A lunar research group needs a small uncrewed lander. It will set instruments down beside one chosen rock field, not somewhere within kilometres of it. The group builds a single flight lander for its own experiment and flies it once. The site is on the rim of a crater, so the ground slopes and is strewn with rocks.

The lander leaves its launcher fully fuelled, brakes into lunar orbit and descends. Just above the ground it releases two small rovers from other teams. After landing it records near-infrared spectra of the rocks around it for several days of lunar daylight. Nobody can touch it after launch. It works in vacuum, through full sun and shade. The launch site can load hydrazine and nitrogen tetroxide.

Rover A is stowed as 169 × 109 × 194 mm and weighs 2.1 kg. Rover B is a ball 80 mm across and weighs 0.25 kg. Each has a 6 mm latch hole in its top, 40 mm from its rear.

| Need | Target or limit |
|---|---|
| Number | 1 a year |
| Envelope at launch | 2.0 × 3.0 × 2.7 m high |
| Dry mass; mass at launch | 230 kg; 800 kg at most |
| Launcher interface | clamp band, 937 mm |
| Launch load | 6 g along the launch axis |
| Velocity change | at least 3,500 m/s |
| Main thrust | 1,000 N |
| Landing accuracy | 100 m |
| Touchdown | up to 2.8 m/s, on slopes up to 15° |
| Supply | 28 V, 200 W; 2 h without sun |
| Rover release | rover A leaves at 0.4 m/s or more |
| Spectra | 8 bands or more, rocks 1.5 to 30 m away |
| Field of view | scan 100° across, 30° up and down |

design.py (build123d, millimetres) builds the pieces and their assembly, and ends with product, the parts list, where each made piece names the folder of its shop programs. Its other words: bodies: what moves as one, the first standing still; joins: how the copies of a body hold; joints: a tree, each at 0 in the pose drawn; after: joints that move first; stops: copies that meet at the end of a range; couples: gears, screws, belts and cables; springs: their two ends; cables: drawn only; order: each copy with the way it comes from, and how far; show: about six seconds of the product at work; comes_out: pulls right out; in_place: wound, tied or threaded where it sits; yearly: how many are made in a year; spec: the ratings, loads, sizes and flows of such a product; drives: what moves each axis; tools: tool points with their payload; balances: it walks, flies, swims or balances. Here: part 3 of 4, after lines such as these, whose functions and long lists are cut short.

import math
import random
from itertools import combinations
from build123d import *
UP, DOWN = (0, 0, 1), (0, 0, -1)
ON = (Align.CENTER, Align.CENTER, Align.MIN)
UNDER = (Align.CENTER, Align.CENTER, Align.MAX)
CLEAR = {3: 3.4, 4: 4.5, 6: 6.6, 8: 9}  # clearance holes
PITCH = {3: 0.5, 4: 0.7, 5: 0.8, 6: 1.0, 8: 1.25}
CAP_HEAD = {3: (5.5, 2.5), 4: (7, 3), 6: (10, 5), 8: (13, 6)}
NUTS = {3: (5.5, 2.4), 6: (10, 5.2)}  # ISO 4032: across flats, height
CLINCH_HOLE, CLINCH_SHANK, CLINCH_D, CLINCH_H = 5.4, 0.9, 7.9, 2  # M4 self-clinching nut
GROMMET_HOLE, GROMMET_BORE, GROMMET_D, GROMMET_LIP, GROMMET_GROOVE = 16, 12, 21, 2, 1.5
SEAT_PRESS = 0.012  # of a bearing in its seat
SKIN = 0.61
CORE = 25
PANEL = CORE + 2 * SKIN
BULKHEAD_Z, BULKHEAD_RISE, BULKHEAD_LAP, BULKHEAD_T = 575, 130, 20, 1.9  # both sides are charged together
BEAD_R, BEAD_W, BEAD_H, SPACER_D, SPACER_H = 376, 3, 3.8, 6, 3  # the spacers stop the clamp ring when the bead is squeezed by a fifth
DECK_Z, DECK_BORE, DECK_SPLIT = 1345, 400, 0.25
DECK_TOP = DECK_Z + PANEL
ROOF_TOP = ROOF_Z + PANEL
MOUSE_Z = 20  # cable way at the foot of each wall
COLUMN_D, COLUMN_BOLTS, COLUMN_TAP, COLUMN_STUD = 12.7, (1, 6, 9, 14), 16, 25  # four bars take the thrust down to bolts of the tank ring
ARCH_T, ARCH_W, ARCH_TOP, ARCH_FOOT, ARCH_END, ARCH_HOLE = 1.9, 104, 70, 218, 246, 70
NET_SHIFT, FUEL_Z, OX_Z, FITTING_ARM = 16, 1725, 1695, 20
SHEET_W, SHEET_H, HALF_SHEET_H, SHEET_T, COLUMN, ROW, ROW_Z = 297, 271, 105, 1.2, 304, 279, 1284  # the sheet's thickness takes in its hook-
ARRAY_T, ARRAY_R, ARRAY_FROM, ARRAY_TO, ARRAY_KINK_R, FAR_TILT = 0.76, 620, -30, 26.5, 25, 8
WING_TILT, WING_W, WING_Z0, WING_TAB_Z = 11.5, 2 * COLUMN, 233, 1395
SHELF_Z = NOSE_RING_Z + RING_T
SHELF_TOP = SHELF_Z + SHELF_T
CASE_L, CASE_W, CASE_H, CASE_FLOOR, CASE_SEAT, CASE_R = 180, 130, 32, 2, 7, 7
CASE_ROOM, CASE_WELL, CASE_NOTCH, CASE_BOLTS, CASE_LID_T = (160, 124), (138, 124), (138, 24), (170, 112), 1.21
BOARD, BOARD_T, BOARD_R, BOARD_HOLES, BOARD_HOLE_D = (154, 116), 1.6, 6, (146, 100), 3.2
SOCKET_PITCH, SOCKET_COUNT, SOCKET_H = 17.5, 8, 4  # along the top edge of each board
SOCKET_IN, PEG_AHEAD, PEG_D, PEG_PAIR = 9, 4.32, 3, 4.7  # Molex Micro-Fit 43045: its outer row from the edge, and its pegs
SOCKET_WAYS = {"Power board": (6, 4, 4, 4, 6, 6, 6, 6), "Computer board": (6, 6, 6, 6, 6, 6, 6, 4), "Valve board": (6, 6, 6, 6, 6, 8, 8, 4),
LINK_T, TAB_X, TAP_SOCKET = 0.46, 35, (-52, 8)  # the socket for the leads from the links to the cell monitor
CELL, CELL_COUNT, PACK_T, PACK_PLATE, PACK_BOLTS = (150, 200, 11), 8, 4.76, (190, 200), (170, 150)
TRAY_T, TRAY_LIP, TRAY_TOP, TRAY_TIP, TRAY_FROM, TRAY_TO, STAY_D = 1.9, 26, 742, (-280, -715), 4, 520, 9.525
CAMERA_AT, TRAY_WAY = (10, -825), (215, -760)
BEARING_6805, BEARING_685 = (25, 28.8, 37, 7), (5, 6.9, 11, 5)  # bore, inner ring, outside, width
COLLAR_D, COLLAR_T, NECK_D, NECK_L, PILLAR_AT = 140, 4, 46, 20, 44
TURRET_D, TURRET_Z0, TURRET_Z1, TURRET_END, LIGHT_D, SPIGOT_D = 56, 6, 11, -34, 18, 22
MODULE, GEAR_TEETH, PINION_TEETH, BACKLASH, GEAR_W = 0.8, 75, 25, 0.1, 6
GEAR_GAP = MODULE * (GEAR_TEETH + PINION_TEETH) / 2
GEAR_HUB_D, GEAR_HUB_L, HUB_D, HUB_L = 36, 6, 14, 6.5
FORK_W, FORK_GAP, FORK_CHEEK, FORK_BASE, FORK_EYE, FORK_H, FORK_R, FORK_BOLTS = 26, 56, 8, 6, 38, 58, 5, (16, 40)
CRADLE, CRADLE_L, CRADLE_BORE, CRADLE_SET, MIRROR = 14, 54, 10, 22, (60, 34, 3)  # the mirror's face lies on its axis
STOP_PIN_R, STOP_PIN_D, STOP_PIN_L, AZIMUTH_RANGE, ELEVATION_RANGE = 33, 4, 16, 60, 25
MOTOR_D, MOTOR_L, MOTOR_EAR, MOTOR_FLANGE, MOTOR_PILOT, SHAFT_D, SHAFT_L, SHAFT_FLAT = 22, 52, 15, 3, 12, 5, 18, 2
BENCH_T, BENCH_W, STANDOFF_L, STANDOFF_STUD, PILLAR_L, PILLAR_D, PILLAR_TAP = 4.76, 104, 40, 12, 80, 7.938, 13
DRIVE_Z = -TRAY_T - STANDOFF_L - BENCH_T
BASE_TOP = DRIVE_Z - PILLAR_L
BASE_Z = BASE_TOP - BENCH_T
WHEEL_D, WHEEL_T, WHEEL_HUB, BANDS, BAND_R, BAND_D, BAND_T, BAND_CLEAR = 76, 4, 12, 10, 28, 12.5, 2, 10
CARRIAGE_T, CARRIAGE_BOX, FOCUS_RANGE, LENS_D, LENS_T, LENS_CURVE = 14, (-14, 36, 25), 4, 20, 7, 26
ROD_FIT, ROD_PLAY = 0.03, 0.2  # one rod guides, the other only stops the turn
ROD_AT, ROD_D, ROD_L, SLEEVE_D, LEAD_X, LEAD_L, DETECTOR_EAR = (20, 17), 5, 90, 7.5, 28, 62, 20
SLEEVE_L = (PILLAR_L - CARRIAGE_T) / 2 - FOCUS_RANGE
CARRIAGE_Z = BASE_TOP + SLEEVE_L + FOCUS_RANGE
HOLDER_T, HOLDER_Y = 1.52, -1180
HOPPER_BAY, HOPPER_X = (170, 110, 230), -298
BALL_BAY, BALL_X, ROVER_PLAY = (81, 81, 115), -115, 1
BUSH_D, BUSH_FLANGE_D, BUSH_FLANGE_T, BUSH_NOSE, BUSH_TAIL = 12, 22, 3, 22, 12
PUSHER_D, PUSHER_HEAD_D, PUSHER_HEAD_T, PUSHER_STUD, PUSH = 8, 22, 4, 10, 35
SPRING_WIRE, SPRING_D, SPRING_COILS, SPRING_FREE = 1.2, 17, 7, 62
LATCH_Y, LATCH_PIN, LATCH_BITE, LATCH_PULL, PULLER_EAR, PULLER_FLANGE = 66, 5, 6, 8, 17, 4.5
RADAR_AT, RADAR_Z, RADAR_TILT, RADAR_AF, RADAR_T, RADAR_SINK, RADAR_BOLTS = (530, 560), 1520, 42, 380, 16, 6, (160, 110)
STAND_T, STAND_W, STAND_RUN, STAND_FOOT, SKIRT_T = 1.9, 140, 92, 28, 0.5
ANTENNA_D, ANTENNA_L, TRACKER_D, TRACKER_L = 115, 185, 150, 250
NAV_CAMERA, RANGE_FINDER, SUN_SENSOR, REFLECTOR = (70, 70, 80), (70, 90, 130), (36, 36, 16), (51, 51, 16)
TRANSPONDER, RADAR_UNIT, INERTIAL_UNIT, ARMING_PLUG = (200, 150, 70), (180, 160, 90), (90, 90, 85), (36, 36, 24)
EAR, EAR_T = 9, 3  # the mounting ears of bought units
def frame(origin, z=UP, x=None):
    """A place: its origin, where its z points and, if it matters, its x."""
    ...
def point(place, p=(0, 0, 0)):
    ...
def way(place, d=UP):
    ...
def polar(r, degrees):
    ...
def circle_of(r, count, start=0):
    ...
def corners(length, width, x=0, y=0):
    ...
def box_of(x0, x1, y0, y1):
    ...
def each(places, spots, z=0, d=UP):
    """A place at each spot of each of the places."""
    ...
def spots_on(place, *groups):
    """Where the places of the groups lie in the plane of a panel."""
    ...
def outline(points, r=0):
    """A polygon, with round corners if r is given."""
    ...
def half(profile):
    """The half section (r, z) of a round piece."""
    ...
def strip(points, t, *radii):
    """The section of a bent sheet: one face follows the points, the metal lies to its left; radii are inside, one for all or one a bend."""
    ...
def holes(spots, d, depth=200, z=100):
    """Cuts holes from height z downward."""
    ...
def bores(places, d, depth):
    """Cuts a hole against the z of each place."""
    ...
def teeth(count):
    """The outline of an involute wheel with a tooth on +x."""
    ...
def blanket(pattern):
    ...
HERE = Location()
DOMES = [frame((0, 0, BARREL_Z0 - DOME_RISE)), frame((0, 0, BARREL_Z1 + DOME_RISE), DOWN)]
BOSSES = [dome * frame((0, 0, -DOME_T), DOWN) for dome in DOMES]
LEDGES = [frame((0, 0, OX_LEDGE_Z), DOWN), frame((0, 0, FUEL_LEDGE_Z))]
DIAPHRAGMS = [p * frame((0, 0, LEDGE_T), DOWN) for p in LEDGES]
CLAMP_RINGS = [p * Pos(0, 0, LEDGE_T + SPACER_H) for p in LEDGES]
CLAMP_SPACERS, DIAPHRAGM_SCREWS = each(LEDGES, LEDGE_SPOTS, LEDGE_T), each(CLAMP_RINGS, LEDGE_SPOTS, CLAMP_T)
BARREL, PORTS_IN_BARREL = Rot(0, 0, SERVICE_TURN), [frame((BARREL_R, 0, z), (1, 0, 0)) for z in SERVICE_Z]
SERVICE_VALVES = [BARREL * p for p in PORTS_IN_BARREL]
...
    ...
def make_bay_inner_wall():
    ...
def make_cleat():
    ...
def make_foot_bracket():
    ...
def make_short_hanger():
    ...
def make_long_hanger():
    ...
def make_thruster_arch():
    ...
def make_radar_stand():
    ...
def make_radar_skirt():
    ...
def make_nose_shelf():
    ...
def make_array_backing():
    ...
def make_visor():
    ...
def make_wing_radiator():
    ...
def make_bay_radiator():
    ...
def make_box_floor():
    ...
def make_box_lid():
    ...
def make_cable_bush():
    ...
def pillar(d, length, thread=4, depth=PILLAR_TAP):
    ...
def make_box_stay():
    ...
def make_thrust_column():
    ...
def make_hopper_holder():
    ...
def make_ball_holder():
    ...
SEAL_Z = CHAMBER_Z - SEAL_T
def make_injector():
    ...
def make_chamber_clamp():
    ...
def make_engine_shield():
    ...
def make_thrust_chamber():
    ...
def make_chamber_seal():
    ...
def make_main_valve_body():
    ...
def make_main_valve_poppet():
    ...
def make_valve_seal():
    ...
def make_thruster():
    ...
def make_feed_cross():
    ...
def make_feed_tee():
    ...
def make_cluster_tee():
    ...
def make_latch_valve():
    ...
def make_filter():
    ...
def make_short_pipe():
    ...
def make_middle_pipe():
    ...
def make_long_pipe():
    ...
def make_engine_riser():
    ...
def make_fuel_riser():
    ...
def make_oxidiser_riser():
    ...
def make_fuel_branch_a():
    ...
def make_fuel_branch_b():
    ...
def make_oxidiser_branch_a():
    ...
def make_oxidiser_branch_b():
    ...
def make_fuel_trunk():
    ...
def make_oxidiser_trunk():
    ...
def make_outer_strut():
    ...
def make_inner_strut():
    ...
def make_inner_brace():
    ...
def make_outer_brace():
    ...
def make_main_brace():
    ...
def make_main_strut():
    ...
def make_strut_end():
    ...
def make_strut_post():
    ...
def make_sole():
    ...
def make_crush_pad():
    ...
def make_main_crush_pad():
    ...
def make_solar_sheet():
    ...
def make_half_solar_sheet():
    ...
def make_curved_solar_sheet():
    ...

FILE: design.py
# ---- Electronics ----

def make_case():
    with BuildPart() as case:
        extrude(outline(corners(CASE_L, CASE_W), 4), CASE_H)
        for room, z in ((CASE_ROOM, CASE_SEAT), (CASE_WELL, CASE_FLOOR)):
            extrude(Plane.XY.offset(z) * outline(corners(*room), CASE_R), CASE_H, mode=Mode.SUBTRACT)
        with Locations((0, CASE_W / 2, CASE_H)):
            Box(CASE_NOTCH[0], 10, CASE_NOTCH[1], align=UNDER, mode=Mode.SUBTRACT)  # the plugs go in here
        holes(CASE_SPOTS, CLEAR[4])
        holes(BOARD_SPOTS, 3)
    return case.part


def plate(size, t, r, *patterns):
    with BuildPart() as part:
        extrude(outline(corners(*size), r), t)
        for spots, d in patterns:
            holes(spots, d)
    return part.part


def make_case_lid():
    return plate((CASE_L, CASE_W), CASE_LID_T, 4, (CASE_SPOTS, CLEAR[4]))


def bare_board(name):
    pegs = [(x + side * PEG_PAIR / 2, BOARD[1] / 2 - SOCKET_IN + PEG_AHEAD) for x, ways in zip(SOCKETS, SOCKET_WAYS[name]) for side in ((-1, 1) if ways > 6 else (0,))]
    return plate(BOARD, BOARD_T, BOARD_R, (BOARD_SPOTS, BOARD_HOLE_D), (pegs, PEG_D))


def make_power_board():
    return bare_board("Power board")


def make_computer_board():
    return bare_board("Computer board")


def make_valve_board():
    return bare_board("Valve board")


def make_camera_board():
    return bare_board("Camera board")


def make_battery_plate():
    with BuildPart() as part:
        extrude(outline(corners(*PACK_PLATE), 15), PACK_T)
        for y in (-32, 32):
            extrude(outline(corners(96, 36, 0, y), 6), PACK_T, mode=Mode.SUBTRACT)
        holes(corners(*PACK_BOLTS), CLEAR[6])
    return part.part


def make_battery_cell():
    with BuildPart() as cell:
        extrude(outline(corners(*CELL[:2]), 8), CELL[2])
        with Locations(*[(x, CELL[1] / 2, CELL[2] / 2) for x in (-TAB_X, TAB_X)]):
            Box(30, 36, 1)  # its two tabs
    return cell.part


def make_cell_link():
    with BuildPart() as link:
        extrude(Plane.YZ * strip([(0, 0), (20, 0), (20, CELL[2] - 1), (0, CELL[2] - 1)], LINK_T, 1), 15, both=True)
    return link.part


def unit(size, count, *optics):
    """A bought unit on its ears, with its socket; optics are (place, diameter, length) of lens hoods."""
    spots = ears(size, count)
    with BuildPart() as part:
        extrude(outline(corners(*size[:2]), 4), size[2])
        with Locations(*spots):
            Box(2 * EAR + 2, 14, EAR_T, align=ON)
        with Locations(frame((0, size[1] / 2, min(size[2] / 2, 20)), (0, 1, 0))):
            Cylinder(min(size[2] / 4, 7), 10, align=ON)
        for place, d, length in optics:
            with Locations(place):
                Cone(d / 2 - 6, d / 2, length, align=ON)
                with Locations((0, 0, 3)):
                    Cone(d / 2 - 8, d / 2 - 1.5, length - 3, align=ON, mode=Mode.SUBTRACT)
        holes(spots, CLEAR[4])
    return part.part


def make_transponder():
    return unit(TRANSPONDER, 4)


def make_radar_unit():
    return unit(RADAR_UNIT, 4)


def make_inertial_unit():
    return unit(INERTIAL_UNIT, 4)


def make_descent_camera():
    return unit(NAV_CAMERA, 2, (Pos(0, 0, NAV_CAMERA[2]), 62, 60))


def make_braking_camera():
    return unit(NAV_CAMERA, 2, (frame((0, -NAV_CAMERA[1] / 2, 50), (0, -1, 0)), 48, 45))


def make_range_finder():
    return unit(RANGE_FINDER, 2, *[(Pos(0, y, RANGE_FINDER[2]), 40, 25) for y in (-22, 22)])


def make_sun_sensor():
    return unit(SUN_SENSOR, 2, (Pos(0, 0, SUN_SENSOR[2]), 26, 8))


def make_arming_plug():
    return unit(ARMING_PLUG, 2, (Pos(0, 0, ARMING_PLUG[2]), 26, 14))


def make_reflector():
    with BuildPart() as dome:
        Sphere(REFLECTOR[0] / 2, arc_size1=0, align=ON)
        with BuildSketch():
            SlotCenterToCenter(REFLECTOR[0] + 2 * EAR, 14)
        extrude(amount=EAR_T)
        bores([frame(Vector(d).normalized() * REFLECTOR[0] / 2, d) for d in [(*s, 1) for s in circle_of(0.45, 4, 45) + circle_of(1.3, 4)]], 12.7, 2.5)  # eight corner cubes
        holes(ears(REFLECTOR, 2), CLEAR[4])
    return dome.part


def hung_unit(profile):
    with BuildPart() as part:
        revolve(half([(0, -12), (6, -12), (6, 0), *profile]), Axis.Z)
        holes(UNIT_SPOTS, 4, 11, 10)
    return part.part


def make_cone_antenna():
    r = ANTENNA_D / 2
    return hung_unit([(r, 0), (r, 12), (16, ANTENNA_L - 12), (13, ANTENNA_L - 5), (7, ANTENNA_L - 1), (0, ANTENNA_L)])


def make_star_tracker():
    r, z = TRACKER_D / 2, TRACKER_L
    return hung_unit([(50, 0), (50, 90), (36, 96), (36, 120), (r, z - 55), (r, z - 45), (r - 20, z - 45), (r - 20, z), (r - 36, z), (r - 36, z - 50), (22, 125), (0, 125)])


def make_radar_antenna():
    with BuildPart() as antenna:
        extrude(outline(OCTAGON), RADAR_T)
        Cylinder(6, 14, align=UNDER)
        holes(corners(*RADAR_BOLTS), CLEAR[4])
        holes(corners(*RADAR_BOLTS), 8, RADAR_SINK, RADAR_T)
    return antenna.part


# ---- Multi-band camera ----

SEAT_R, SHOULDER_R, SEAT_L = (BEARING_6805[2] - SEAT_PRESS) / 2, BEARING_6805[2] / 2 - 1.75, BEARING_6805[3]
COLLAR_OUTSIDE = [(NECK_D / 2 - 0.5, -NECK_L), (NECK_D / 2, 0.5 - NECK_L), (NECK_D / 2, 0), (COLLAR_D / 2, 0), (COLLAR_D / 2, COLLAR_T - 1), (COLLAR_D / 2 - 1, COLLAR_T)]
COLLAR_INSIDE = [(SEAT_R + 0.3, COLLAR_T), (SEAT_R, COLLAR_T - 0.3), (SEAT_R, COLLAR_T - SEAT_L), (SHOULDER_R, COLLAR_T - SEAT_L), (SHOULDER_R, SEAT_L - NECK_L), (SEAT_R, SEAT_L - NECK_L), (SEAT_R, 0.3 - NECK_L), (SEAT_R + 0.3, -NECK_L)]  # seats for two 6805
SHAFT_R, ABUT_R = BEARING_6805[0] / 2, 14
TURRET_OUTSIDE = [(SHAFT_R - 0.5, TURRET_END), (SHAFT_R - 0.02, TURRET_END + 0.5), (SHAFT_R - 0.02, -NECK_L - 0.5), (SHAFT_R, -NECK_L), (SHAFT_R, COLLAR_T), (ABUT_R, COLLAR_T), (ABUT_R, TURRET_Z0), (TURRET_D / 2, TURRET_Z0), (TURRET_D / 2, TURRET_Z1),
                  (SPIGOT_D / 2 - 0.02, TURRET_Z1), (SPIGOT_D / 2 - 0.02, TURRET_Z1 + 1.7), (SPIGOT_D / 2 - 0.3, TURRET_Z1 + 2)]
GEAR_OUTSIDE = [(MODULE * (GEAR_TEETH / 2 + 1), 0), (MODULE * (GEAR_TEETH / 2 + 1), GEAR_W), (GEAR_HUB_D / 2, GEAR_W), (GEAR_HUB_D / 2, GEAR_W + GEAR_HUB_L), (ABUT_R, GEAR_W + GEAR_HUB_L), (ABUT_R, -NECK_L - TURRET_END)]
PINION_OUTSIDE = [(MODULE * (PINION_TEETH / 2 + 1), 0), (MODULE * (PINION_TEETH / 2 + 1), GEAR_W + 1), (HUB_D / 2, GEAR_W + 1), (HUB_D / 2, GEAR_W + 1 + HUB_L)]
WHEEL_OUTSIDE = [(WHEEL_D / 2, 0), (WHEEL_D / 2, WHEEL_T), (HUB_D / 2, WHEEL_T), (HUB_D / 2, WHEEL_HUB)]
STUB_L = BEARING_685[3] + (FORK_GAP - CRADLE_L) / 2 + CRADLE_BORE - 1
STUB_OUTSIDE = [(3.4, -2), (3.4, 0), (SHAFT_D / 2, 0), (SHAFT_D / 2, BEARING_685[3]), (SHAFT_D / 2 - 0.01, BEARING_685[3] + 0.5), (SHAFT_D / 2 - 0.01, STUB_L - 0.4), (SHAFT_D / 2 - 0.4, STUB_L)]
SLEEVE_OUTSIDE = [(SLEEVE_D / 2, 0), (SLEEVE_D / 2, SLEEVE_L)]


def make_bearing_housing():
    with BuildPart() as housing:
        revolve(half(COLLAR_OUTSIDE + COLLAR_INSIDE), Axis.Z)
        holes(PILLAR_SPOTS, CLEAR[4])
        holes([(-STOP_PIN_R, 0)], STOP_PIN_D - 0.01)
    return housing.part


def make_turret():
    with BuildPart() as turret:
        revolve(solid_of(TURRET_OUTSIDE, LIGHT_D), Axis.Z)
        holes(FORK_SPOTS, 3)
    return turret.part


def gear(outside, bore, count, set_screw):
    with BuildPart() as wheel:
        revolve(solid_of([(outside[2][0], 0), *outside[2:]]), Axis.Z)
        extrude(teeth(count), outside[1][1], dir=UP)
        holes([(0, 0)], bore)
        bores([set_screw * Pos(0, 0, 7)], 3, 8.5)
    return wheel.part


def make_azimuth_gear():
    return gear(GEAR_OUTSIDE, 2 * SHAFT_R, GEAR_TEETH, GEAR_SET)


def make_azimuth_pinion():
    return gear(PINION_OUTSIDE, SHAFT_D, PINION_TEETH, PINION_SET)


def make_mirror_fork():
    with BuildPart() as fork:
        Box(FORK_W, 2 * FORK_Y, FORK_H, align=ON)
        extrude(Plane.YZ * outline(box_of(-FORK_GAP / 2, FORK_GAP / 2, FORK_BASE, FORK_H + 10), FORK_R), FORK_W, both=True, mode=Mode.SUBTRACT)
        holes([(0, 0)], SPIGOT_D)
        holes(FORK_SPOTS, CLEAR[3])
        motor_side, bearing_side = (frame((0, y, FORK_EYE), (0, 1, 0), UP) for y in (FORK_Y, -FORK_GAP / 2))
        bores([motor_side], MOTOR_PILOT, FORK_CHEEK + 1)
        bores(each([motor_side], MOTOR_SPOTS), 3, FORK_CHEEK + 1)
        bores([bearing_side], BEARING_685[2] - SEAT_PRESS, FORK_CHEEK)  # seat for a 685; the motor's bearings locate the axis
    return fork.part


def make_mirror_cradle():
    with BuildPart() as cradle:
        Box(CRADLE, CRADLE_L, CRADLE)
        with Locations((0, 0, -MIRROR[2])):
            Box(2 * CRADLE, MIRROR[1] + 0.4, CRADLE, align=ON, mode=Mode.SUBTRACT)  # the mirror's seat
        bores([frame((0, side * CRADLE_L / 2, 0), (0, side, 0)) for side in (-1, 1)], SHAFT_D, CRADLE_BORE)
        bores([frame((0, side * CRADLE_SET, -CRADLE / 2), DOWN) for side in (-1, 1)], 3, CRADLE / 2 - 1)
    return cradle.part


def make_stub_axle():
    with BuildPart() as stub:
        revolve(solid_of(STUB_OUTSIDE), Axis.Z)
    return stub.part


def make_scan_mirror():
    return plate(MIRROR[:2], MIRROR[2], 8)


def make_drive_plate():
    """It shifts on its four clearance holes to set the mesh of the azimuth gears."""
    return plate((BENCH_W, BENCH_W + 8), BENCH_T, 8, (PILLAR_SPOTS, CLEAR[4]), ([(0, 0)], SPIGOT_D), ([(0, GEAR_GAP)], MOTOR_PILOT), ([(x, GEAR_GAP) for x, _ in MOTOR_SPOTS], 3), (ROD_SPOTS[:1], ROD_D + ROD_FIT), (ROD_SPOTS[1:], ROD_D + ROD_PLAY))


def make_detector_plate():
    motors = [(-BAND_R, 0), (LEAD_X, 0)]
    return plate((BENCH_W, BENCH_W + 8), BENCH_T, 8, (PILLAR_SPOTS, CLEAR[4]), ([(0, 0)], 14), (motors, MOTOR_PILOT), ([(x, y) for x, _ in motors for y, _ in MOTOR_SPOTS] + [(0, y) for y, _ in DETECTOR_SPOTS], 3), (ROD_SPOTS, ROD_D - 0.01))


def make_bench_pillar():
    return pillar(PILLAR_D, PILLAR_L)


def make_stop_sleeve():
    with BuildPart() as part:
        revolve(solid_of(SLEEVE_OUTSIDE, ROD_D + 0.1), Axis.Z)
    return part.part


def make_lens_carriage():
    x0, x1, y = CARRIAGE_BOX
    with BuildPart() as carriage:
        extrude(outline(box_of(x0, x1, -y, y), 6), CARRIAGE_T)
        holes([(0, 0)], LIGHT_D)
        holes([(0, 0)], LENS_D + 0.1, LENS_T, CARRIAGE_T)
        holes(ROD_SPOTS[:1], ROD_D + ROD_FIT)
        holes(ROD_SPOTS[1:], ROD_D + ROD_PLAY)
        holes([(LEAD_X, 0)], 5)
    return carriage.part


def make_filter_wheel():
    with BuildPart() as wheel:
        revolve(solid_of(WHEEL_OUTSIDE, SHAFT_D), Axis.Z)
        holes(BAND_SPOTS, BAND_CLEAR)
        holes(BAND_SPOTS, BAND_D + 0.1, BAND_T, WHEEL_T)
        bores([WHEEL_SET * Pos(0, 0, 7)], 3, 8.5)
    return wheel.part


def make_band_filter():
    return rod(BAND_D, BAND_T)


def make_lens():
    rim = (LENS_D / 2, LENS_T - LENS_CURVE + math.sqrt(LENS_CURVE ** 2 - LENS_D ** 2 / 4))
    with BuildPart() as lens:
        with BuildSketch(Plane.XZ):
            with BuildLine():
                Polyline((0, LENS_T), (0, 0), (LENS_D / 2, 0), rim)
                RadiusArc(rim, (0, LENS_T), -LENS_CURVE)
            make_face()
        revolve(axis=Axis.Z)
    return lens.part


def make_detector():
    with BuildPart() as detector:
        Box(30, 30, 40, align=ON)
        with BuildSketch():
            SlotCenterToCenter(2 * DETECTOR_EAR, 9)
        extrude(amount=EAR_T)
        holes(DETECTOR_SPOTS, CLEAR[3])
        holes([(0, 0)], 12, 4, 3)
    return detector.part


def make_motor_case():
    with BuildPart() as case:
        revolve(solid_of([(MOTOR_D / 2 - 1, -MOTOR_L - MOTOR_FLANGE), (MOTOR_D / 2 - 1, -MOTOR_L + 6), (MOTOR_D / 2, -MOTOR_L + 6), (MOTOR_D / 2, 0), (MOTOR_PILOT / 2 - 0.02, 0), (MOTOR_PILOT / 2 - 0.02, 2)]), Axis.Z)
        with BuildSketch():
            SlotCenterToCenter(2 * MOTOR_EAR, 9)
        extrude(amount=-MOTOR_FLANGE)
        holes(MOTOR_SPOTS, CLEAR[3])
        holes([(0, 0)], SHAFT_D + 0.06, 14, 2)
        holes([(0, 0)], 9.06, 4, -8)
    return case.part


def motor_shaft(length, r):
    return solid_of([(4.5, -11.97), (4.5, -8.03), (r, -8.03), (r, length - 0.4), (r - 0.4, length)])


def make_motor_shaft():
    with BuildPart() as shaft:
        revolve(motor_shaft(SHAFT_L, SHAFT_D / 2 - 0.01), Axis.Z)
        with Locations((SHAFT_FLAT + 2, 0, 5)):
            Box(4, 8, SHAFT_L, align=ON, mode=Mode.SUBTRACT)
    return shaft.part


def make_lead_screw():
    with BuildPart() as screw:
        revolve(motor_shaft(LEAD_L, SHAFT_D / 2), Axis.Z)
    return screw.part


def make_standoff():
    with BuildPart() as part:
        with BuildSketch():
            RegularPolygon(3.5, 6, major_radius=False)
        extrude(amount=STANDOFF_L)
        Cylinder(2, STANDOFF_STUD, align=UNDER)
        holes([(0, 0)], 4, STANDOFF_STUD, STANDOFF_L)
    return part.part


# ---- Rover release ----

BUSH_OUTSIDE = [(BUSH_D / 2 - 0.5, -BUSH_TAIL), (BUSH_D / 2, 0.5 - BUSH_TAIL), (BUSH_D / 2, 0), (BUSH_FLANGE_D / 2, 0), (BUSH_FLANGE_D / 2, BUSH_FLANGE_T), (BUSH_D / 2, BUSH_FLANGE_T), (BUSH_D / 2, BUSH_NOSE - 0.5), (BUSH_D / 2 - 0.5, BUSH_NOSE)]
PUSHER_END, PUSHER_FACE, PUSHER_R = -BUSH_TAIL - PUSH, BUSH_NOSE + PUSHER_HEAD_T, PUSHER_D / 2 - 0.03
PUSHER_OUTSIDE = [*stud(PUSHER_END, PUSHER_STUD), (PUSHER_R - 0.3, PUSHER_END), (PUSHER_R, PUSHER_END + 0.3), (PUSHER_R, BUSH_NOSE), (PUSHER_HEAD_D / 2, BUSH_NOSE), (PUSHER_HEAD_D / 2, PUSHER_FACE)]


def make_ejector_bush():
    with BuildPart() as bush:
        revolve(solid_of(BUSH_OUTSIDE, PUSHER_D), Axis.Z)
    return bush.part


def make_pusher():
    with BuildPart() as pusher:
        revolve(solid_of(PUSHER_OUTSIDE), Axis.Z)
    return pusher.part


def make_ejector_spring():
    return flat_ring(SPRING_D / 2 - SPRING_WIRE, SPRING_D / 2, BUSH_NOSE - BUSH_FLANGE_T)


def make_pin_puller_case():
    with BuildPart() as case:
        Cylinder(12, 36, align=ON)
        with BuildSketch():
            SlotCenterToCenter(2 * PULLER_EAR, 9)
        extrude(amount=PULLER_FLANGE)
        holes(PULLER_SPOTS, CLEAR[3])
        holes([(0, 0)], LATCH_PIN + 0.06, 13, 12)
        holes([(0, 0)], 12.06, 12 + LATCH_PULL, 22 + LATCH_PULL)
    return case.part


def make_pin_puller_pin():
    tip = -HOLDER_T - LATCH_BITE
    with BuildPart() as pin:
        revolve(solid_of([(LATCH_PIN / 2 - 0.5, tip), (LATCH_PIN / 2, tip + 0.5), (LATCH_PIN / 2, 10), (6, 10), (6, 22)]), Axis.Z)
    return pin.part


def latch_hole(bay):
    bores([frame((0, bay[1] / 2, LATCH_Y), (0, 1, 0))], LATCH_PIN + 1, LATCH_BITE + 2)


def make_hopper_rover():
    width, height, length = HOPPER_BAY
    with BuildPart() as rover:
        extrude(Plane.XY.offset(PUSHER_FACE) * outline(corners(width - ROVER_PLAY, height - ROVER_PLAY), 8), length - PUSHER_FACE - 34)
        with Locations((-28, 0, length - 34)):
            Cylinder(45, 24, align=ON)  # the wheel that turns it
        with Locations((52, 0, length - 34)):
            Box(36, 90, 14, align=ON)  # the folded hopping leg
        latch_hole(HOPPER_BAY)
    return rover.part


def make_ball_rover():
    r = (BALL_BAY[0] - ROVER_PLAY) / 2
    with BuildPart() as rover:
        with Locations((0, 0, PUSHER_FACE + r)):
            Sphere(r)
        latch_hole(BALL_BAY)
    return rover.part


# ---- Standard parts ----

def rod(d, length):
    with BuildPart() as part:
        Cylinder(d / 2, length, align=ON)
    return part.part


def cap_screw(d, length):
    head, key = CAP_HEAD[d]
    with BuildPart() as screw:
        revolve(solid_of([(0.38 * d, -length), (d / 2, 0.12 * d - length), (d / 2, 0), (head / 2, 0), (head / 2, 0.9 * d), (0.45 * head, d)]), Axis.Z)
        with BuildSketch(Plane.XY.offset(d)):
            RegularPolygon(key / 2, 6, major_radius=False)
        extrude(amount=-0.55 * d, mode=Mode.SUBTRACT)
    return screw.part


def make_clamp_spacer():
    return flat_ring(1.6, SPACER_D / 2, SPACER_H)


def make_column_stud():
    with BuildPart() as part:
        revolve(solid_of([(2.4, -COLUMN_STUD), (3, 0.6 - COLUMN_STUD), (3, 0)]), Axis.Z)
    return part.part


def make_pad_screw():
    with BuildPart() as screw:
        revolve(solid_of([(0.6, -16), (1.95, -13.5), (1.95, 0), (3.75, 0), (3.75, 1.6), (2.2, 2.8)]), Axis.Z)
    return screw.part


def make_set_screw():
    with BuildPart() as screw:
        revolve(solid_of([(1.15, -SET_L), (1.5, 0.36 - SET_L), (1.5, 0)]), Axis.Z)
        with BuildSketch():
            RegularPolygon(0.75, 6, major_radius=False)
        extrude(amount=-1.5, mode=Mode.SUBTRACT)
    return screw.part


def nut(d):
    across, height = NUTS[d]
    with BuildPart() as part:
        with BuildSketch():
            RegularPolygon(across / 2, 6, major_radius=False)
            Circle(d / 2, mode=Mode.SUBTRACT)
        extrude(amount=height)
    return part.part


def make_nut():
    return nut(6)


def make_small_nut():
    return nut(3)


def make_clinch_nut():
    with BuildPart() as part:
        revolve(solid_of([(CLINCH_HOLE / 2, -CLINCH_SHANK), (CLINCH_HOLE / 2, 0), (CLINCH_D / 2, 0), (CLINCH_D / 2, CLINCH_H)], 4), Axis.Z)
    return part.part


def make_clinch_stud():
    with BuildPart() as part:
        revolve(solid_of([(1.5, 0), (1.5, 9.64), (1.15, 10)]), Axis.Z)
    return part.part


def make_grommet():
    with BuildPart() as part:
        with Locations((0, 0, GROMMET_LIP / 2), (0, 0, -GROMMET_GROOVE - GROMMET_LIP / 2)):
            Cylinder(GROMMET_D / 2, GROMMET_LIP)
        fillet(part.edges().filter_by(GeomType.CIRCLE), 0.4 * GROMMET_LIP)
        Cylinder(GROMMET_HOLE / 2, GROMMET_GROOVE, align=UNDER)
        holes([(0, 0)], GROMMET_BORE)
    return part.part


def inner_ring(bearing):
    return flat_ring(bearing[0] / 2, bearing[1] / 2, bearing[3])


def outer_ring(bearing):
    _, inner, outside, width = bearing
    lip = outside / 2 - (inner - bearing[0]) / 2
    with BuildPart() as ring:
        revolve(half([(lip, 0), (outside / 2, 0), (outside / 2, width), (lip, width), (lip, width - 0.3), (inner / 2 + 0.03, width - 0.3), (inner / 2 + 0.03, 0.3), (lip, 0.3)]), Axis.Z)
    return ring.part


# ---- Blankets ----

def make_tip_blanket():
    return blanket(PATTERNS["Tip blanket"])


def make_brace_blanket():
    return blanket(PATTERNS["Brace blanket"])


def make_side_blanket():
    return blanket(PATTERNS["Side blanket"])


def make_heat_shield():
    return blanket(PATTERNS["Heat shield"])


def make_tank_blanket():
    return blanket(PATTERNS["Tank blanket"])


def make_foot_blanket():
    return blanket(PATTERNS["Foot blanket"])


def make_radome():
    return blanket(PATTERNS["Radome"])


def make_near_top_blanket():
    return blanket(PATTERNS["Near top blanket"])


def make_far_top_blanket():
    return blanket(PATTERNS["Far top blanket"])


def make_near_under_blanket():
    return blanket(PATTERNS["Near under blanket"])


def make_far_under_blanket():
    return blanket(PATTERNS["Far under blanket"])


def make_wing_blanket():
    return blanket(PATTERNS["Wing blanket"])


def make_array_blanket():
    return blanket(PATTERNS["Array blanket"])


def make_arc_blanket():
    return blanket(PATTERNS["Arc blanket"])


def make_bay_back_blanket():
    return blanket(PATTERNS["Bay back blanket"])


def make_bay_outer_blanket():
    return blanket(PATTERNS["Bay outer blanket"])


def make_bay_inner_blanket():
    return blanket(PATTERNS["Bay inner blanket"])


def make_shelf_blanket():
    return blanket(PATTERNS["Shelf blanket"])


def make_box_outer_blanket():
    return blanket(PATTERNS["Box outer blanket"])


def make_box_inner_blanket():
    return blanket(PATTERNS["Box inner blanket"])


def make_box_floor_blanket():
    return blanket(PATTERNS["Box floor blanket"])

# ---- Assembly ----

def layers(name):
    place = PANELS[name][0]
    return {f"{name} skin": [place, place * Pos(0, 0, SKIN + CORE)], f"{name} core": [place * Pos(0, 0, SKIN)]}


def face_down(z):
    return frame((0, 0, z), DOWN, (1, 0, 0))


COLLAR_SCREWS, BENCH_SCREWS = each([CAMERA], PILLAR_SPOTS, COLLAR_T), each([CAMERA], PILLAR_SPOTS, BASE_Z, DOWN)
FORK_SCREWS, DETECTOR_SCREWS, PULLER_NUTS = each([FORK], FORK_SPOTS, FORK_BASE), each([DETECTOR], DETECTOR_SPOTS, EAR_T), each(PULLERS, PULLER_SPOTS, PULLER_FLANGE)
PUSHER_NUTS = each(EJECTORS, [(0, 0)], PUSHER_END, DOWN)
PULLER_STUDS = each(PULLERS, PULLER_SPOTS, -HOLDER_T)
ARCH_NUTS, STAND_NUTS = each(THRUSTERS, THRUSTER_SPOTS, -ARCH_T, DOWN), each(RADARS, corners(*RADAR_BOLTS), -STAND_T, DOWN)
SHELF_NUTS = each([HERE], spots_on(HERE, SHELF_CLEAT_SCREWS, BAY_FOOT_SCREWS), SHELF_Z, DOWN) + each([HERE], spots_on(HERE, HANGER_SCREWS[6:]), SHELF_TOP)
PLACES = {
    "Barrel": [BARREL], "Tank wrap": [BARREL], "Dome": DOMES, "Bulkhead": [face_down(BULKHEAD_Z + BULKHEAD_RISE)], "Outlet boss": BOSSES, "Tank ring": TANK_RINGS,
    "Diaphragm ledge": LEDGES, "Diaphragm clamp": CLAMP_RINGS, "Clamp spacer": CLAMP_SPACERS, "Oxidiser diaphragm": DIAPHRAGMS[:1], "Fuel diaphragm": DIAPHRAGMS[1:], "Service valve": SERVICE_VALVES, "Tank heater": HEATERS, "Launch ring": [LAUNCH_RING],
    **{layer_name: places for name in PANELS for layer_name, places in layers(name).items()},
    **{piece: [p for _, p in found] for piece, found in INSERTS.items()}, "Thrust column": COLUMNS, "Column stud": COLUMN_STUDS,
    "Tip wall": TIP_WALLS, "Side wall": SIDE_WALLS, "Bay outer wall": BAY_WALLS[:1], "Bay back wall": BAY_WALLS[1:2], "Bay inner wall": BAY_WALLS[2:],
    "Cleat": DECK_CLEATS + SHELF_CLEATS, "Foot bracket": KNEES, "Short hanger": [SHORT_HANGER], "Long hanger": LONG_HANGERS, "Thruster arch": ARCHES, "Radar stand": STANDS, "Radar skirt": STANDS,
    "Nose shelf": [Pos(0, 0, SHELF_Z)], "Array backing": [HERE], "Visor": [VISOR], "Wing radiator": [WING_FACE], "Bay radiator": [BAY_PANEL * Pos(0, 0, PANEL)],
    "Box floor": [Pos(0, 0, WING_Z0)], "Box lid": [Pos(0, 0, TRAY_TOP - TRAY_T)], "Box stay": [Pos(*STAY_AT, WING_Z0 + TRAY_T)],
    "Hopper holder": [HOLDERS[0] * Pos(0, 0, HOPPER_BAY[1])], "Ball holder": [HOLDERS[1] * Pos(0, 0, BALL_BAY[1])],
    "Injector": ENGINES, "Chamber clamp": HALF_RINGS, "Engine shield": ENGINES, "Thrust chamber": [e * Pos(0, 0, CHAMBER_Z) for e in ENGINES], "Chamber seal": [e * Pos(0, 0, SEAL_Z) for e in ENGINES],
    "Main valve body": VALVES, "Main valve poppet": VALVES, "Valve seal": [v * Pos(0, 0, 0.6) for v in VALVES], "Thruster": THRUSTERS,
    "Feed cross": NETS, "Feed tee": ENGINE_TEES + INLET_TEES, "Cluster tee": CLUSTER_TEES, "Latch valve": LATCH_VALVES, "Filter": FILTERS,
    "Short pipe": SHORT_PIPES, "Middle pipe": MIDDLE_PIPES, "Long pipe": LONG_PIPES, "Engine riser": ENGINE_RISERS, "Fuel riser": RISERS[:4], "Oxidiser riser": RISERS[4:],
    "Fuel branch A": branches(0, 1), "Fuel branch B": branches(0, -1), "Oxidiser branch A": branches(1, 1), "Oxidiser branch B": branches(1, -1), "Fuel trunk": [HERE], "Oxidiser trunk": [HERE],
    **{name: STRUT_TUBES[2 * k:2 * k + 2] for k, name in enumerate(STRUT_NAMES)},
    "Strut end": STRUT_ENDS, "Strut post": SOLE_POSTS + BODY_POSTS, "Sole": SOLES, "Crush pad": PADS[:2] + PADS[3:], "Main crush pad": PADS[2:3],
    "Solar sheet": FLAT_SHEETS, "Curved solar sheet": CURVED_SHEETS, "Half solar sheet": HALF_SHEETS,
    "Case": CASES, "Case lid": [c * Pos(0, 0, CASE_H) for c in CASES], **{name: [c * Pos(0, 0, CASE_SEAT)] for name, c in zip(BOARDS, CASES)},
    "Battery plate": [PACK, PACK * Pos(0, 0, PACK_H - PACK_T)], "Battery cell": [PACK * Pos(0, 0, PACK_T + k * CELL[2]) for k in range(CELL_COUNT)],
    "Cell link": [PACK * Pos(TAB_X * (-1) ** k, CELL[1] / 2 + 4, PACK_T + (k + 0.5) * CELL[2] + 0.5) for k in range(CELL_COUNT - 1)],
    "Transponder": [TRANSPONDER_AT], "Radar unit": [RADAR_UNIT_AT], "Inertial unit": [INERTIAL_AT], "Descent camera": NAV_CAMERAS[:1], "Braking camera": NAV_CAMERAS[1:],
    "Range finder": [RANGE_FINDER_AT], "Sun sensor": SUN_SENSORS, "Reflector": [REFLECTOR_AT], "Arming plug": [ARMING_AT], "Cone antenna": ANTENNAS, "Star tracker": TRACKERS, "Radar antenna": RADARS,
    "Bearing housing": [CAMERA], "Turret": [CAMERA], "Azimuth gear": [GEAR], "Azimuth pinion": [PINION], "Mirror fork": [FORK], "Mirror cradle": [CRADLE_AT], "Stub axle": [STUB], "Scan mirror": [CRADLE_AT * Pos(0, 0, -MIRROR[2])],
    "Drive plate": [CAMERA * Pos(0, 0, DRIVE_Z)], "Detector plate": [CAMERA * Pos(0, 0, BASE_Z)], "Bench pillar": each([CAMERA], PILLAR_SPOTS, BASE_TOP), "Standoff": each([CAMERA], PILLAR_SPOTS, DRIVE_Z + BENCH_T),
    "Guide rod": each([CAMERA], ROD_SPOTS, BASE_Z), "Stop sleeve": each([CAMERA], ROD_SPOTS, BASE_TOP) + each([CAMERA], ROD_SPOTS, DRIVE_Z - SLEEVE_L), "Stop pin": [CAMERA * Pos(-STOP_PIN_R, 0, 0)],
    "Lens carriage": [CAMERA * Pos(0, 0, CARRIAGE_Z)], "Lens": [CAMERA * Pos(0, 0, CARRIAGE_Z + CARRIAGE_T - LENS_T)], "Filter wheel": [WHEEL], "Band filter": each([WHEEL], BAND_SPOTS, WHEEL_T - BAND_T), "Detector": [DETECTOR],
    "Motor case": [AZIMUTH_MOTOR, ELEVATION_MOTOR, WHEEL_MOTOR], "Motor shaft": SHAFTS, "Focus motor case": [FOCUS_MOTOR], "Lead screw": [FOCUS_MOTOR],
    "Azimuth bearing inner": AZIMUTH_BEARINGS, "Azimuth bearing outer": AZIMUTH_BEARINGS, "Elevation bearing inner": [STUB], "Elevation bearing outer": [STUB],
    "Ejector bush": EJECTORS, "Pusher": EJECTORS, "Ejector spring": [e * Pos(0, 0, BUSH_FLANGE_T) for e in EJECTORS], "Pin puller case": PULLERS, "Pin puller pin": PULLERS, "Hopper rover": EJECTORS[:1], "Ball rover": EJECTORS[1:],
    "Tip blanket": TIP_WALLS[:2] + TIP_WALLS[3:], "Brace blanket": TIP_WALLS[2:3], "Side blanket": SIDE_WALLS, "Heat shield": [Pos(0, 0, ROOF_TOP)], "Tank blanket": TANK_BLANKETS, "Foot blanket": PADS, "Radome": [r * Pos(0, 0, RADAR_T) for r in RADARS],
    "Near top blanket": [Pos(0, 0, DECK_TOP)], "Far top blanket": [Pos(0, 0, DECK_TOP)], "Near under blanket": [face_down(DECK_Z)], "Far under blanket": [face_down(DECK_Z)], "Shelf blanket": [face_down(SHELF_Z)],
    "Wing blanket": [behind(WING, WING_W, 0)], "Array blanket": [behind(NEAR_FACE, COLUMN, 0, ARRAY_T)], "Arc blanket": [behind(ARC_FACE, 0, 0, ARRAY_T)],
    "Bay outer blanket": BAY_WALLS[:1], "Bay back blanket": BAY_WALLS[1:2], "Bay inner blanket": BAY_WALLS[2:], "Box outer blanket": TRAY_SIDES[:1], "Box inner blanket": TRAY_SIDES[1:], "Box floor blanket": [face_down(WING_Z0)],
    "Screw M3x6": BOARD_SCREWS, "Screw M3x8": MOTOR_SCREWS + DETECTOR_SCREWS + DIAPHRAGM_SCREWS, "Screw M3x10": FORK_SCREWS,
    "Screw M4x8": VALVE_SCREWS + SHELF_CLEAT_SCREWS + BAY_FOOT_SCREWS,
    "Screw M4x10": THRUSTER_SCREWS + ROOF_SCREWS + WALL_SCREWS + ARCH_SCREWS + BAY_TOP_SCREWS + DECK_CLEAT_SCREWS + WING_CLEAT_SCREWS + BAY_CLEAT_SCREWS + TRAY_SCREWS + STAY_SCREWS + UNIT_SCREWS + HOLDER_SCREWS + STAND_SCREWS + HANGER_SCREWS[6:] + HUNG_SCREWS[8:] + SENSOR_SCREWS,
    "Screw M4x12": CHAMBER_SCREWS + COLLAR_SCREWS + BENCH_SCREWS + HANGER_SCREWS[:6] + HUNG_SCREWS[:8], "Screw M4x16": RADAR_SCREWS, "Screw M4x40": CASE_SCREWS,
    "Screw M6x16": DECK_SCREWS + ENGINE_SCREWS + KNEE_SCREWS + SOLE_POST_SCREWS, "Screw M6x20": SOLE_SCREWS + RING_SCREWS, "Screw M6x35": DECK_POST_SCREWS, "Screw M6x45": COLUMN_SCREWS + BRACE_SCREWS,
    "Screw M6x110": PACK_SCREWS, "Screw M8x20": STRUT_SCREWS,
    "Pad screw": PAD_SCREWS, "Set screw": SET_SCREWS, "Nut": RING_NUTS + SOLE_NUTS + PUSHER_NUTS, "Small nut": PULLER_NUTS,
    "Clinch nut": ARCH_NUTS + STAND_NUTS + SHELF_NUTS, "Clinch stud": PULLER_STUDS, "Grommet": each(WALLS, [(0, MOUSE_Z)]), "Cable bush": [frame((*TRAY_WAY, TRAY_TOP), DOWN)],
}


def placed(piece, name):
    return [place * piece for place in PLACES[name]]


if __name__ == "__main__":
    assembly = Compound(children=[
        *placed(make_barrel(), "Barrel"),  # Barrel
        *placed(make_tank_wrap(), "Tank wrap"),  # Tank wrap
        *placed(make_dome(), "Dome"),  # Dome
        *placed(make_bulkhead(), "Bulkhead"),  # Bulkhead
        *placed(make_outlet_boss(), "Outlet boss"),  # Outlet boss
        *placed(make_tank_ring(), "Tank ring"),  # Tank ring
        *placed(make_diaphragm_ledge(), "Diaphragm ledge"),  # Diaphragm ledge
        *placed(make_diaphragm_clamp(), "Diaphragm clamp"),  # Diaphragm clamp
        *placed(make_clamp_spacer(), "Clamp spacer"),  # Clamp spacer
        *placed(make_oxidiser_diaphragm(), "Oxidiser diaphragm"),  # Oxidiser diaphragm
        *placed(make_fuel_diaphragm(), "Fuel diaphragm"),  # Fuel diaphragm
        *placed(make_service_valve(), "Service valve"),  # Service valve
        *placed(make_tank_heater(), "Tank heater"),  # Tank heater
        *placed(make_launch_ring(), "Launch ring"),  # Launch ring
        *placed(make_near_deck_skin(), "Near deck skin"),  # Near deck skin
        *placed(make_near_deck_core(), "Near deck core"),  # Near deck core
        *placed(make_far_deck_skin(), "Far deck skin"),  # Far deck skin
        *placed(make_far_deck_core(), "Far deck core"),  # Far deck core
        *placed(make_thruster_panel_skin(), "Thruster panel skin"),  # Thruster panel skin
        *placed(make_thruster_panel_core(), "Thruster panel core"),  # Thruster panel core
        *placed(make_wing_skin(), "Wing skin"),  # Wing skin
        *placed(make_wing_core(), "Wing core"),  # Wing core
        *placed(make_radiator_panel_skin(), "Radiator panel skin"),  # Radiator panel skin
        *placed(make_radiator_panel_core(), "Radiator panel core"),  # Radiator panel core
        *placed(make_insert_m4(), "Insert M4"),  # Insert M4
        *placed(make_insert_m6(), "Insert M6"),  # Insert M6
        *placed(make_plain_insert(), "Plain insert"),  # Plain insert
        *placed(make_thrust_column(), "Thrust column"),  # Thrust column
        *placed(make_column_stud(), "Column stud"),  # Column stud
        *placed(make_tip_wall(), "Tip wall"),  # Tip wall
        *placed(make_side_wall(), "Side wall"),  # Side wall
        *placed(make_bay_outer_wall(), "Bay outer wall"),  # Bay outer wall
        *placed(make_bay_back_wall(), "Bay back wall"),  # Bay back wall
        *placed(make_bay_inner_wall(), "Bay inner wall"),  # Bay inner wall
        *placed(make_cleat(), "Cleat"),  # Cleat
        *placed(make_foot_bracket(), "Foot bracket"),  # Foot bracket
        *placed(make_short_hanger(), "Short hanger"),  # Short hanger
        *placed(make_long_hanger(), "Long hanger"),  # Long hanger
        *placed(make_thruster_arch(), "Thruster arch"),  # Thruster arch
        *placed(make_radar_stand(), "Radar stand"),  # Radar stand
        *placed(make_radar_skirt(), "Radar skirt"),  # Radar skirt
        *placed(make_nose_shelf(), "Nose shelf"),  # Nose shelf
        *placed(make_array_backing(), "Array backing"),  # Array backing
        *placed(make_visor(), "Visor"),  # Visor
        *placed(make_wing_radiator(), "Wing radiator"),  # Wing radiator
        *placed(make_bay_radiator(), "Bay radiator"),  # Bay radiator
        *placed(make_box_floor(), "Box floor"),  # Box floor
        *placed(make_box_lid(), "Box lid"),  # Box lid
        *placed(make_box_stay(), "Box stay"),  # Box stay
        *placed(make_hopper_holder(), "Hopper holder"),  # Hopper holder
        *placed(make_ball_holder(), "Ball holder"),  # Ball holder
        *placed(make_injector(), "Injector"),  # Injector
        *placed(make_chamber_clamp(), "Chamber clamp"),  # Chamber clamp
        *placed(make_engine_shield(), "Engine shield"),  # Engine shield
        *placed(make_thrust_chamber(), "Thrust chamber"),  # Thrust chamber
        *placed(make_chamber_seal(), "Chamber seal"),  # Chamber seal
        *placed(make_main_valve_body(), "Main valve body"),  # Main valve body
        *placed(make_main_valve_poppet(), "Main valve poppet"),  # Main valve poppet
        *placed(make_valve_seal(), "Valve seal"),  # Valve seal
        *placed(make_thruster(), "Thruster"),  # Thruster
        *placed(make_feed_cross(), "Feed cross"),  # Feed cross
        *placed(make_feed_tee(), "Feed tee"),  # Feed tee
        *placed(make_cluster_tee(), "Cluster tee"),  # Cluster tee
        *placed(make_latch_valve(), "Latch valve"),  # Latch valve
        *placed(make_filter(), "Filter"),  # Filter
        *placed(make_short_pipe(), "Short pipe"),  # Short pipe
        *placed(make_middle_pipe(), "Middle pipe"),  # Middle pipe
        *placed(make_long_pipe(), "Long pipe"),  # Long pipe
        *placed(make_engine_riser(), "Engine riser"),  # Engine riser
        *placed(make_fuel_riser(), "Fuel riser"),  # Fuel riser
        *placed(make_oxidiser_riser(), "Oxidiser riser"),  # Oxidiser riser
        *placed(make_fuel_branch_a(), "Fuel branch A"),  # Fuel branch A
        *placed(make_fuel_branch_b(), "Fuel branch B"),  # Fuel branch B
        *placed(make_oxidiser_branch_a(), "Oxidiser branch A"),  # Oxidiser branch A
        *placed(make_oxidiser_branch_b(), "Oxidiser branch B"),  # Oxidiser branch B
        *placed(make_fuel_trunk(), "Fuel trunk"),  # Fuel trunk
        *placed(make_oxidiser_trunk(), "Oxidiser trunk"),  # Oxidiser trunk
        *placed(make_outer_strut(), "Outer strut"),  # Outer strut
        *placed(make_inner_strut(), "Inner strut"),  # Inner strut
        *placed(make_inner_brace(), "Inner brace"),  # Inner brace
        *placed(make_outer_brace(), "Outer brace"),  # Outer brace
        *placed(make_main_brace(), "Main brace"),  # Main brace
        *placed(make_main_strut(), "Main strut"),  # Main strut
        *placed(make_strut_end(), "Strut end"),  # Strut end
        *placed(make_strut_post(), "Strut post"),  # Strut post
        *placed(make_sole(), "Sole"),  # Sole
        *placed(make_crush_pad(), "Crush pad"),  # Crush pad
        *placed(make_main_crush_pad(), "Main crush pad"),  # Main crush pad
        *placed(make_solar_sheet(), "Solar sheet"),  # Solar sheet
        *placed(make_curved_solar_sheet(), "Curved solar sheet"),  # Curved solar sheet
        *placed(make_half_solar_sheet(), "Half solar sheet"),  # Half solar sheet
        *placed(make_case(), "Case"),  # Case
        *placed(make_case_lid(), "Case lid"),  # Case lid
        *placed(make_power_board(), "Power board"),  # Power board
        *placed(make_computer_board(), "Computer board"),  # Computer board
        *placed(make_valve_board(), "Valve board"),  # Valve board
        *placed(make_camera_board(), "Camera board"),  # Camera board
        *placed(make_battery_plate(), "Battery plate"),  # Battery plate
        *placed(make_battery_cell(), "Battery cell"),  # Battery cell
        *placed(make_cell_link(), "Cell link"),  # Cell link
        *placed(make_transponder(), "Transponder"),  # Transponder
        *placed(make_radar_unit(), "Radar unit"),  # Radar unit
        *placed(make_inertial_unit(), "Inertial unit"),  # Inertial unit
        *placed(make_descent_camera(), "Descent camera"),  # Descent camera
        *placed(make_braking_camera(), "Braking camera"),  # Braking camera
        *placed(make_range_finder(), "Range finder"),  # Range finder
        *placed(make_sun_sensor(), "Sun sensor"),  # Sun sensor
        *placed(make_reflector(), "Reflector"),  # Reflector
        *placed(make_arming_plug(), "Arming plug"),  # Arming plug
        *placed(make_cone_antenna(), "Cone antenna"),  # Cone antenna
        *placed(make_star_tracker(), "Star tracker"),  # Star tracker
        *placed(make_radar_antenna(), "Radar antenna"),  # Radar antenna
        *placed(make_bearing_housing(), "Bearing housing"),  # Bearing housing
        *placed(make_turret(), "Turret"),  # Turret
        *placed(make_azimuth_gear(), "Azimuth gear"),  # Azimuth gear
        *placed(make_azimuth_pinion(), "Azimuth pinion"),  # Azimuth pinion
        *placed(make_mirror_fork(), "Mirror fork"),  # Mirror fork
        *placed(make_mirror_cradle(), "Mirror cradle"),  # Mirror cradle
        *placed(make_stub_axle(), "Stub axle"),  # Stub axle
        *placed(make_scan_mirror(), "Scan mirror"),  # Scan mirror
        *placed(make_drive_plate(), "Drive plate"),  # Drive plate
        *placed(make_detector_plate(), "Detector plate"),  # Detector plate
        *placed(make_bench_pillar(), "Bench pillar"),  # Bench pillar
        *placed(make_standoff(), "Standoff"),  # Standoff
        *placed(rod(ROD_D, ROD_L), "Guide rod"),  # Guide rod
        *placed(make_stop_sleeve(), "Stop sleeve"),  # Stop sleeve
        *placed(rod(STOP_PIN_D, STOP_PIN_L), "Stop pin"),  # Stop pin
        *placed(make_lens_carriage(), "Lens carriage"),  # Lens carriage
        *placed(make_lens(), "Lens"),  # Lens
        *placed(make_filter_wheel(), "Filter wheel"),  # Filter wheel
        *placed(make_band_filter(), "Band filter"),  # Band filter
        *placed(make_detector(), "Detector"),  # Detector
        *placed(make_motor_case(), "Motor case"),  # Motor case
        *placed(make_motor_shaft(), "Motor shaft"),  # Motor shaft
        *placed(make_motor_case(), "Focus motor case"),  # Focus motor case
        *placed(make_lead_screw(), "Lead screw"),  # Lead screw
        *placed(inner_ring(BEARING_6805), "Azimuth bearing inner"),  # Azimuth bearing inner
        *placed(outer_ring(BEARING_6805), "Azimuth bearing outer"),  # Azimuth bearing outer
        *placed(inner_ring(BEARING_685), "Elevation bearing inner"),  # Elevation bearing inner
        *placed(outer_ring(BEARING_685), "Elevation bearing outer"),  # Elevation bearing outer
        *placed(make_ejector_bush(), "Ejector bush"),  # Ejector bush
        *placed(make_pusher(), "Pusher"),  # Pusher
        *placed(make_ejector_spring(), "Ejector spring"),  # Ejector spring
        *placed(make_pin_puller_case(), "Pin puller case"),  # Pin puller case
        *placed(make_pin_puller_pin(), "Pin puller pin"),  # Pin puller pin
        *placed(make_hopper_rover(), "Hopper rover"),  # Hopper rover
        *placed(make_ball_rover(), "Ball rover"),  # Ball rover
        *placed(make_tip_blanket(), "Tip blanket"),  # Tip blanket
        *placed(make_brace_blanket(), "Brace blanket"),  # Brace blanket
        *placed(make_side_blanket(), "Side blanket"),  # Side blanket
        *placed(make_heat_shield(), "Heat shield"),  # Heat shield
        *placed(make_tank_blanket(), "Tank blanket"),  # Tank blanket
        *placed(make_foot_blanket(), "Foot blanket"),  # Foot blanket
        *placed(make_radome(), "Radome"),  # Radome
        *placed(make_near_top_blanket(), "Near top blanket"),  # Near top blanket
        *placed(make_far_top_blanket(), "Far top blanket"),  # Far top blanket
        *placed(make_near_under_blanket(), "Near under blanket"),  # Near under blanket
        *placed(make_far_under_blanket(), "Far under blanket"),  # Far under blanket
        *placed(make_shelf_blanket(), "Shelf blanket"),  # Shelf blanket
        *placed(make_wing_blanket(), "Wing blanket"),  # Wing blanket
        *placed(make_array_blanket(), "Array blanket"),  # Array blanket
        *placed(make_arc_blanket(), "Arc blanket"),  # Arc blanket
        *placed(make_bay_outer_blanket(), "Bay outer blanket"),  # Bay outer blanket
        *placed(make_bay_back_blanket(), "Bay back blanket"),  # Bay back blanket
        *placed(make_bay_inner_blanket(), "Bay inner blanket"),  # Bay inner blanket
        *placed(make_box_outer_blanket(), "Box outer blanket"),  # Box outer blanket
        *placed(make_box_inner_blanket(), "Box inner blanket"),  # Box inner blanket
        *placed(make_box_floor_blanket(), "Box floor blanket"),  # Box floor blanket
        *placed(cap_screw(3, 6), "Screw M3x6"),  # Screw M3x6
        *placed(cap_screw(3, 8), "Screw M3x8"),  # Screw M3x8
        *placed(cap_screw(3, 10), "Screw M3x10"),  # Screw M3x10
        *placed(cap_screw(4, 8), "Screw M4x8"),  # Screw M4x8
        *placed(cap_screw(4, 10), "Screw M4x10"),  # Screw M4x10
        *placed(cap_screw(4, 12), "Screw M4x12"),  # Screw M4x12
        *placed(cap_screw(4, 16), "Screw M4x16"),  # Screw M4x16
        *placed(cap_screw(4, 40), "Screw M4x40"),  # Screw M4x40
        *placed(cap_screw(6, 16), "Screw M6x16"),  # Screw M6x16
        *placed(cap_screw(6, 20), "Screw M6x20"),  # Screw M6x20
        *placed(cap_screw(6, 35), "Screw M6x35"),  # Screw M6x35
        *placed(cap_screw(6, 45), "Screw M6x45"),  # Screw M6x45
        *placed(cap_screw(6, 110), "Screw M6x110"),  # Screw M6x110
        *placed(cap_screw(8, 20), "Screw M8x20"),  # Screw M8x20
        *placed(make_pad_screw(), "Pad screw"),  # Pad screw
        *placed(make_set_screw(), "Set screw"),  # Set screw
        *placed(make_nut(), "Nut"),  # Nut
        *placed(make_small_nut(), "Small nut"),  # Small nut
        *placed(make_clinch_nut(), "Clinch nut"),  # Clinch nut
        *placed(make_clinch_stud(), "Clinch stud"),  # Clinch stud
        *placed(make_grommet(), "Grommet"),  # Grommet

        *placed(make_cable_bush(), "Cable bush"),  # Cable bush
    ])


# ---- Product ----

def copies(piece, places=None):
    """The names of a piece's copies: all, or those at the places."""
    return [f"{piece}-{k}" for k, p in enumerate(PLACES[piece], 1) if places is None or any(p is q for q in places)]


def all_of(*pieces):
    return [name for piece in pieces for name in copies(piece)]


def fasteners(places):
    return [name for piece in FASTENERS for name in copies(piece, places)]


def numbers(v):
    return [round(c, 4) + 0 for c in v]


def made(material, finish, *pieces, **more):
    return {piece: {"folder": piece.lower().replace(" ", "_"), "material": material, "finish": finish, **more} for piece in pieces}


def bought(name, material, finish, grams, **more):
    return {"bought": name, "material": material, "finish": finish, "grams": grams, **more}


def thread(d, z0, z1, spot=(0, 0), male=False):
    return {"male": male, "d": d, "pitch": PITCH[d], "from": [*spot, z0], "to": [*spot, z1]}


def joined(how, first, second):
    """Joins copies pair by pair; a single copy is joined to each of the others."""
    return [[a, b, how] for a, b in zip(first, second * len(first) if len(second) == 1 else second)]


def put(names, direction, travel):
    return [{"put": names, "from": numbers(Vector(direction).normalized()), "travel": travel}]


def fit(piece, travel, side=UP, places=None, *together):
    """Brings copies in from one side of their own place; those that come the same way share a step."""
    steps = {}
    for name, place in zip(copies(piece), PLACES[piece]):
        if name in copies(piece, places):
            steps.setdefault(tuple(numbers(way(place, side))), []).extend([name, *(name.replace(piece, other) for other in together)])
    return [step for direction, names in steps.items() for step in put(names, direction, travel)]


def fasten(*groups, clear=8):
    return [step for places in groups for piece, length in FASTENERS.items() for step in fit(piece, length + clear, UP, places)]


def one_by_one(steps):
    return [{**step, "put": [name]} for step in steps for name in step["put"]]


def aside(name, first, *steps):
    return [{"group": name, "steps": [{"put": [first]}, *sum(steps, [])]}]


def clinched(piece, nuts, direction, travel):
    """Each copy of a sheet piece takes its share of the nuts under the press, and is then fitted."""
    share = len(nuts) // len(PLACES[piece])
    return [step for k, name in enumerate(copies(piece)) for step in aside(f"{piece} {k + 1}", name, fit("Clinch nut", 10, UP, nuts[share * k:share * (k + 1)])) + put([f"@{piece} {k + 1}"], direction, travel)]


def inserts(name):
    return [copy for piece, found in INSERTS.items() for copy in copies(piece, [p for panel, p in found if panel == name])]


def panel(name, *steps):
    up = way(PANELS[name][0])
    return aside(name, f"{name} skin-1", put([f"{name} core-1"], up, 30), put(inserts(name), up, 30), put([f"{name} skin-2"], up, 30), *steps)


def boxed(k):
    return aside(f"{BOARDS[k]} unit", f"Case-{k + 1}", fit(BOARDS[k], 40), fasten(BOARD_SCREWS[4 * k:4 * k + 4])) + put([f"@{BOARDS[k]} unit"], way(CASES[k]), 60) + put([f"Case lid-{k + 1}"], way(CASES[k]), 20) + fasten(CASE_SCREWS[4 * k:4 * k + 4])


def net(n, name):
    """A feed net is welded up on the bench, from its cross outward."""
    steps = []
    for arm, start, end in NET_RUNS[NET_COUNT * n:NET_COUNT * (n + 1)]:
        for reach in (start + FITTING_ARM, end):
            steps += put([next(copy for piece in RUN_PIECES for copy, p in zip(copies(piece), PLACES[piece]) if (p.position - point(arm, (reach, 0, 0))).length < 0.01)], way(arm, (1, 0, 0)), 40)
    return aside(name, f"Feed cross-{n + 1}", steps, fit(f"{name} riser", 40), fit(f"{name} branch A", 40, (1, 0, 0)), fit(f"{name} branch B", 40, (1, 0, 0)), fit("Engine riser", 40) * n,
                 put([f"Latch valve-{n + 1}"], DOWN, 40), put([f"Filter-{n + 1}"], DOWN, 40)) + put([f"@{name}"], DOWN, 200)


def leg(k):
    """A strut is bonded on the bench, screwed to its post on the body, and given its post for the sole; a brace comes in lengthwise."""
    name, ends, (outer, inner) = STRUT_NAMES[k // 2], STRUT_ENDS[2 * k:2 * k + 2], STRUT_SCREWS[2 * k:2 * k + 2]
    moves = {"Main brace": [(0, 3, 0), (0, 0, 560)], "Main strut": [(0, 30, 0)]}.get(name, [(0, 20, 0), (0, 0, 200)] if "brace" in name else [(0, 50, 0)])
    through_window = [{"put": fasteners([inner]), "path": [numbers(way(inner) * 40), [0, 0, 40], numbers(way(inner) * 220)]}]
    return (aside(f"strut {k + 1}", f"{name}-{k % 2 + 1}", fit("Strut end", 40, DOWN, ends)) + [{"put": [f"@strut {k + 1}"], "path": [numbers(way(ends[1], move)) for move in moves]}]
            + (through_window if name == "Main brace" else fasten([inner], clear=40)) + fit("Strut post", 10, ALONG, [SOLE_POSTS[k]]) + fasten([outer]))


def cable(d, route, finish="white plastic", end="frame"):
    """A cable along straight runs with round corners; its last run may lie on a moving body."""
    route = [Vector(p) for p in route]
    runs = [b - a for a, b in zip(route, route[1:])]
    through = [(route[0], runs[0])]
    for corner, before, after in zip(route[1:], runs, runs[1:]):
        back = min(before.length * 0.48, after.length * 0.48, 12 * d)
        through += [(corner - before.normalized() * back, before), (corner + after.normalized() * back, after)]
    through.append((route[-1], runs[-1]))
    return {"d": d, "finish": finish, "through": [["frame" if k < len(through) - 2 else end, numbers(p), numbers(run.normalized())] for k, (p, run) in enumerate(through)]}


def along(place, *points):
    return [point(place, p) for p in points]


def socket(board, k):
    """From a board's socket up through the notch of its case, and out past the units."""
    x, z = SOCKETS[k], CASE_SEAT + BOARD_T + SOCKET_H
    return along(CASES[board], (x, BOARD[1] / 2 - SOCKET_IN + 3, z), (x, 105, z), (x, 105, 130 if board < 3 else 70))


def tap_socket(k):
    """From the cell monitor's socket over the row of plugs, out of the notch, and along the panel to the battery."""
    x, y = TAP_SOCKET[0] + 2.5 * k, TAP_SOCKET[1]
    return along(CASES[POWER], (x, y, CASE_SEAT + BOARD_T + 7), (x, y, CASE_H - 4), (x, 85, CASE_H - 4), (x, 85, 120 + 2 * k), (x, -140, 120 + 2 * k))


def unit_socket(place, size, reach=30):
    y, z = size[1] / 2 + 10, min(size[2] / 2, 20)
    return along(place, (0, y + reach, z), (0, y, z))


def bay_unit(place, size):
    return along(place, (0, size[1] / 2 + 50, 130)) + unit_socket(place, size, 40)


def lane(k, pitch=3):
    return Vector(polar(pitch * math.sqrt(k), 137.5 * k))
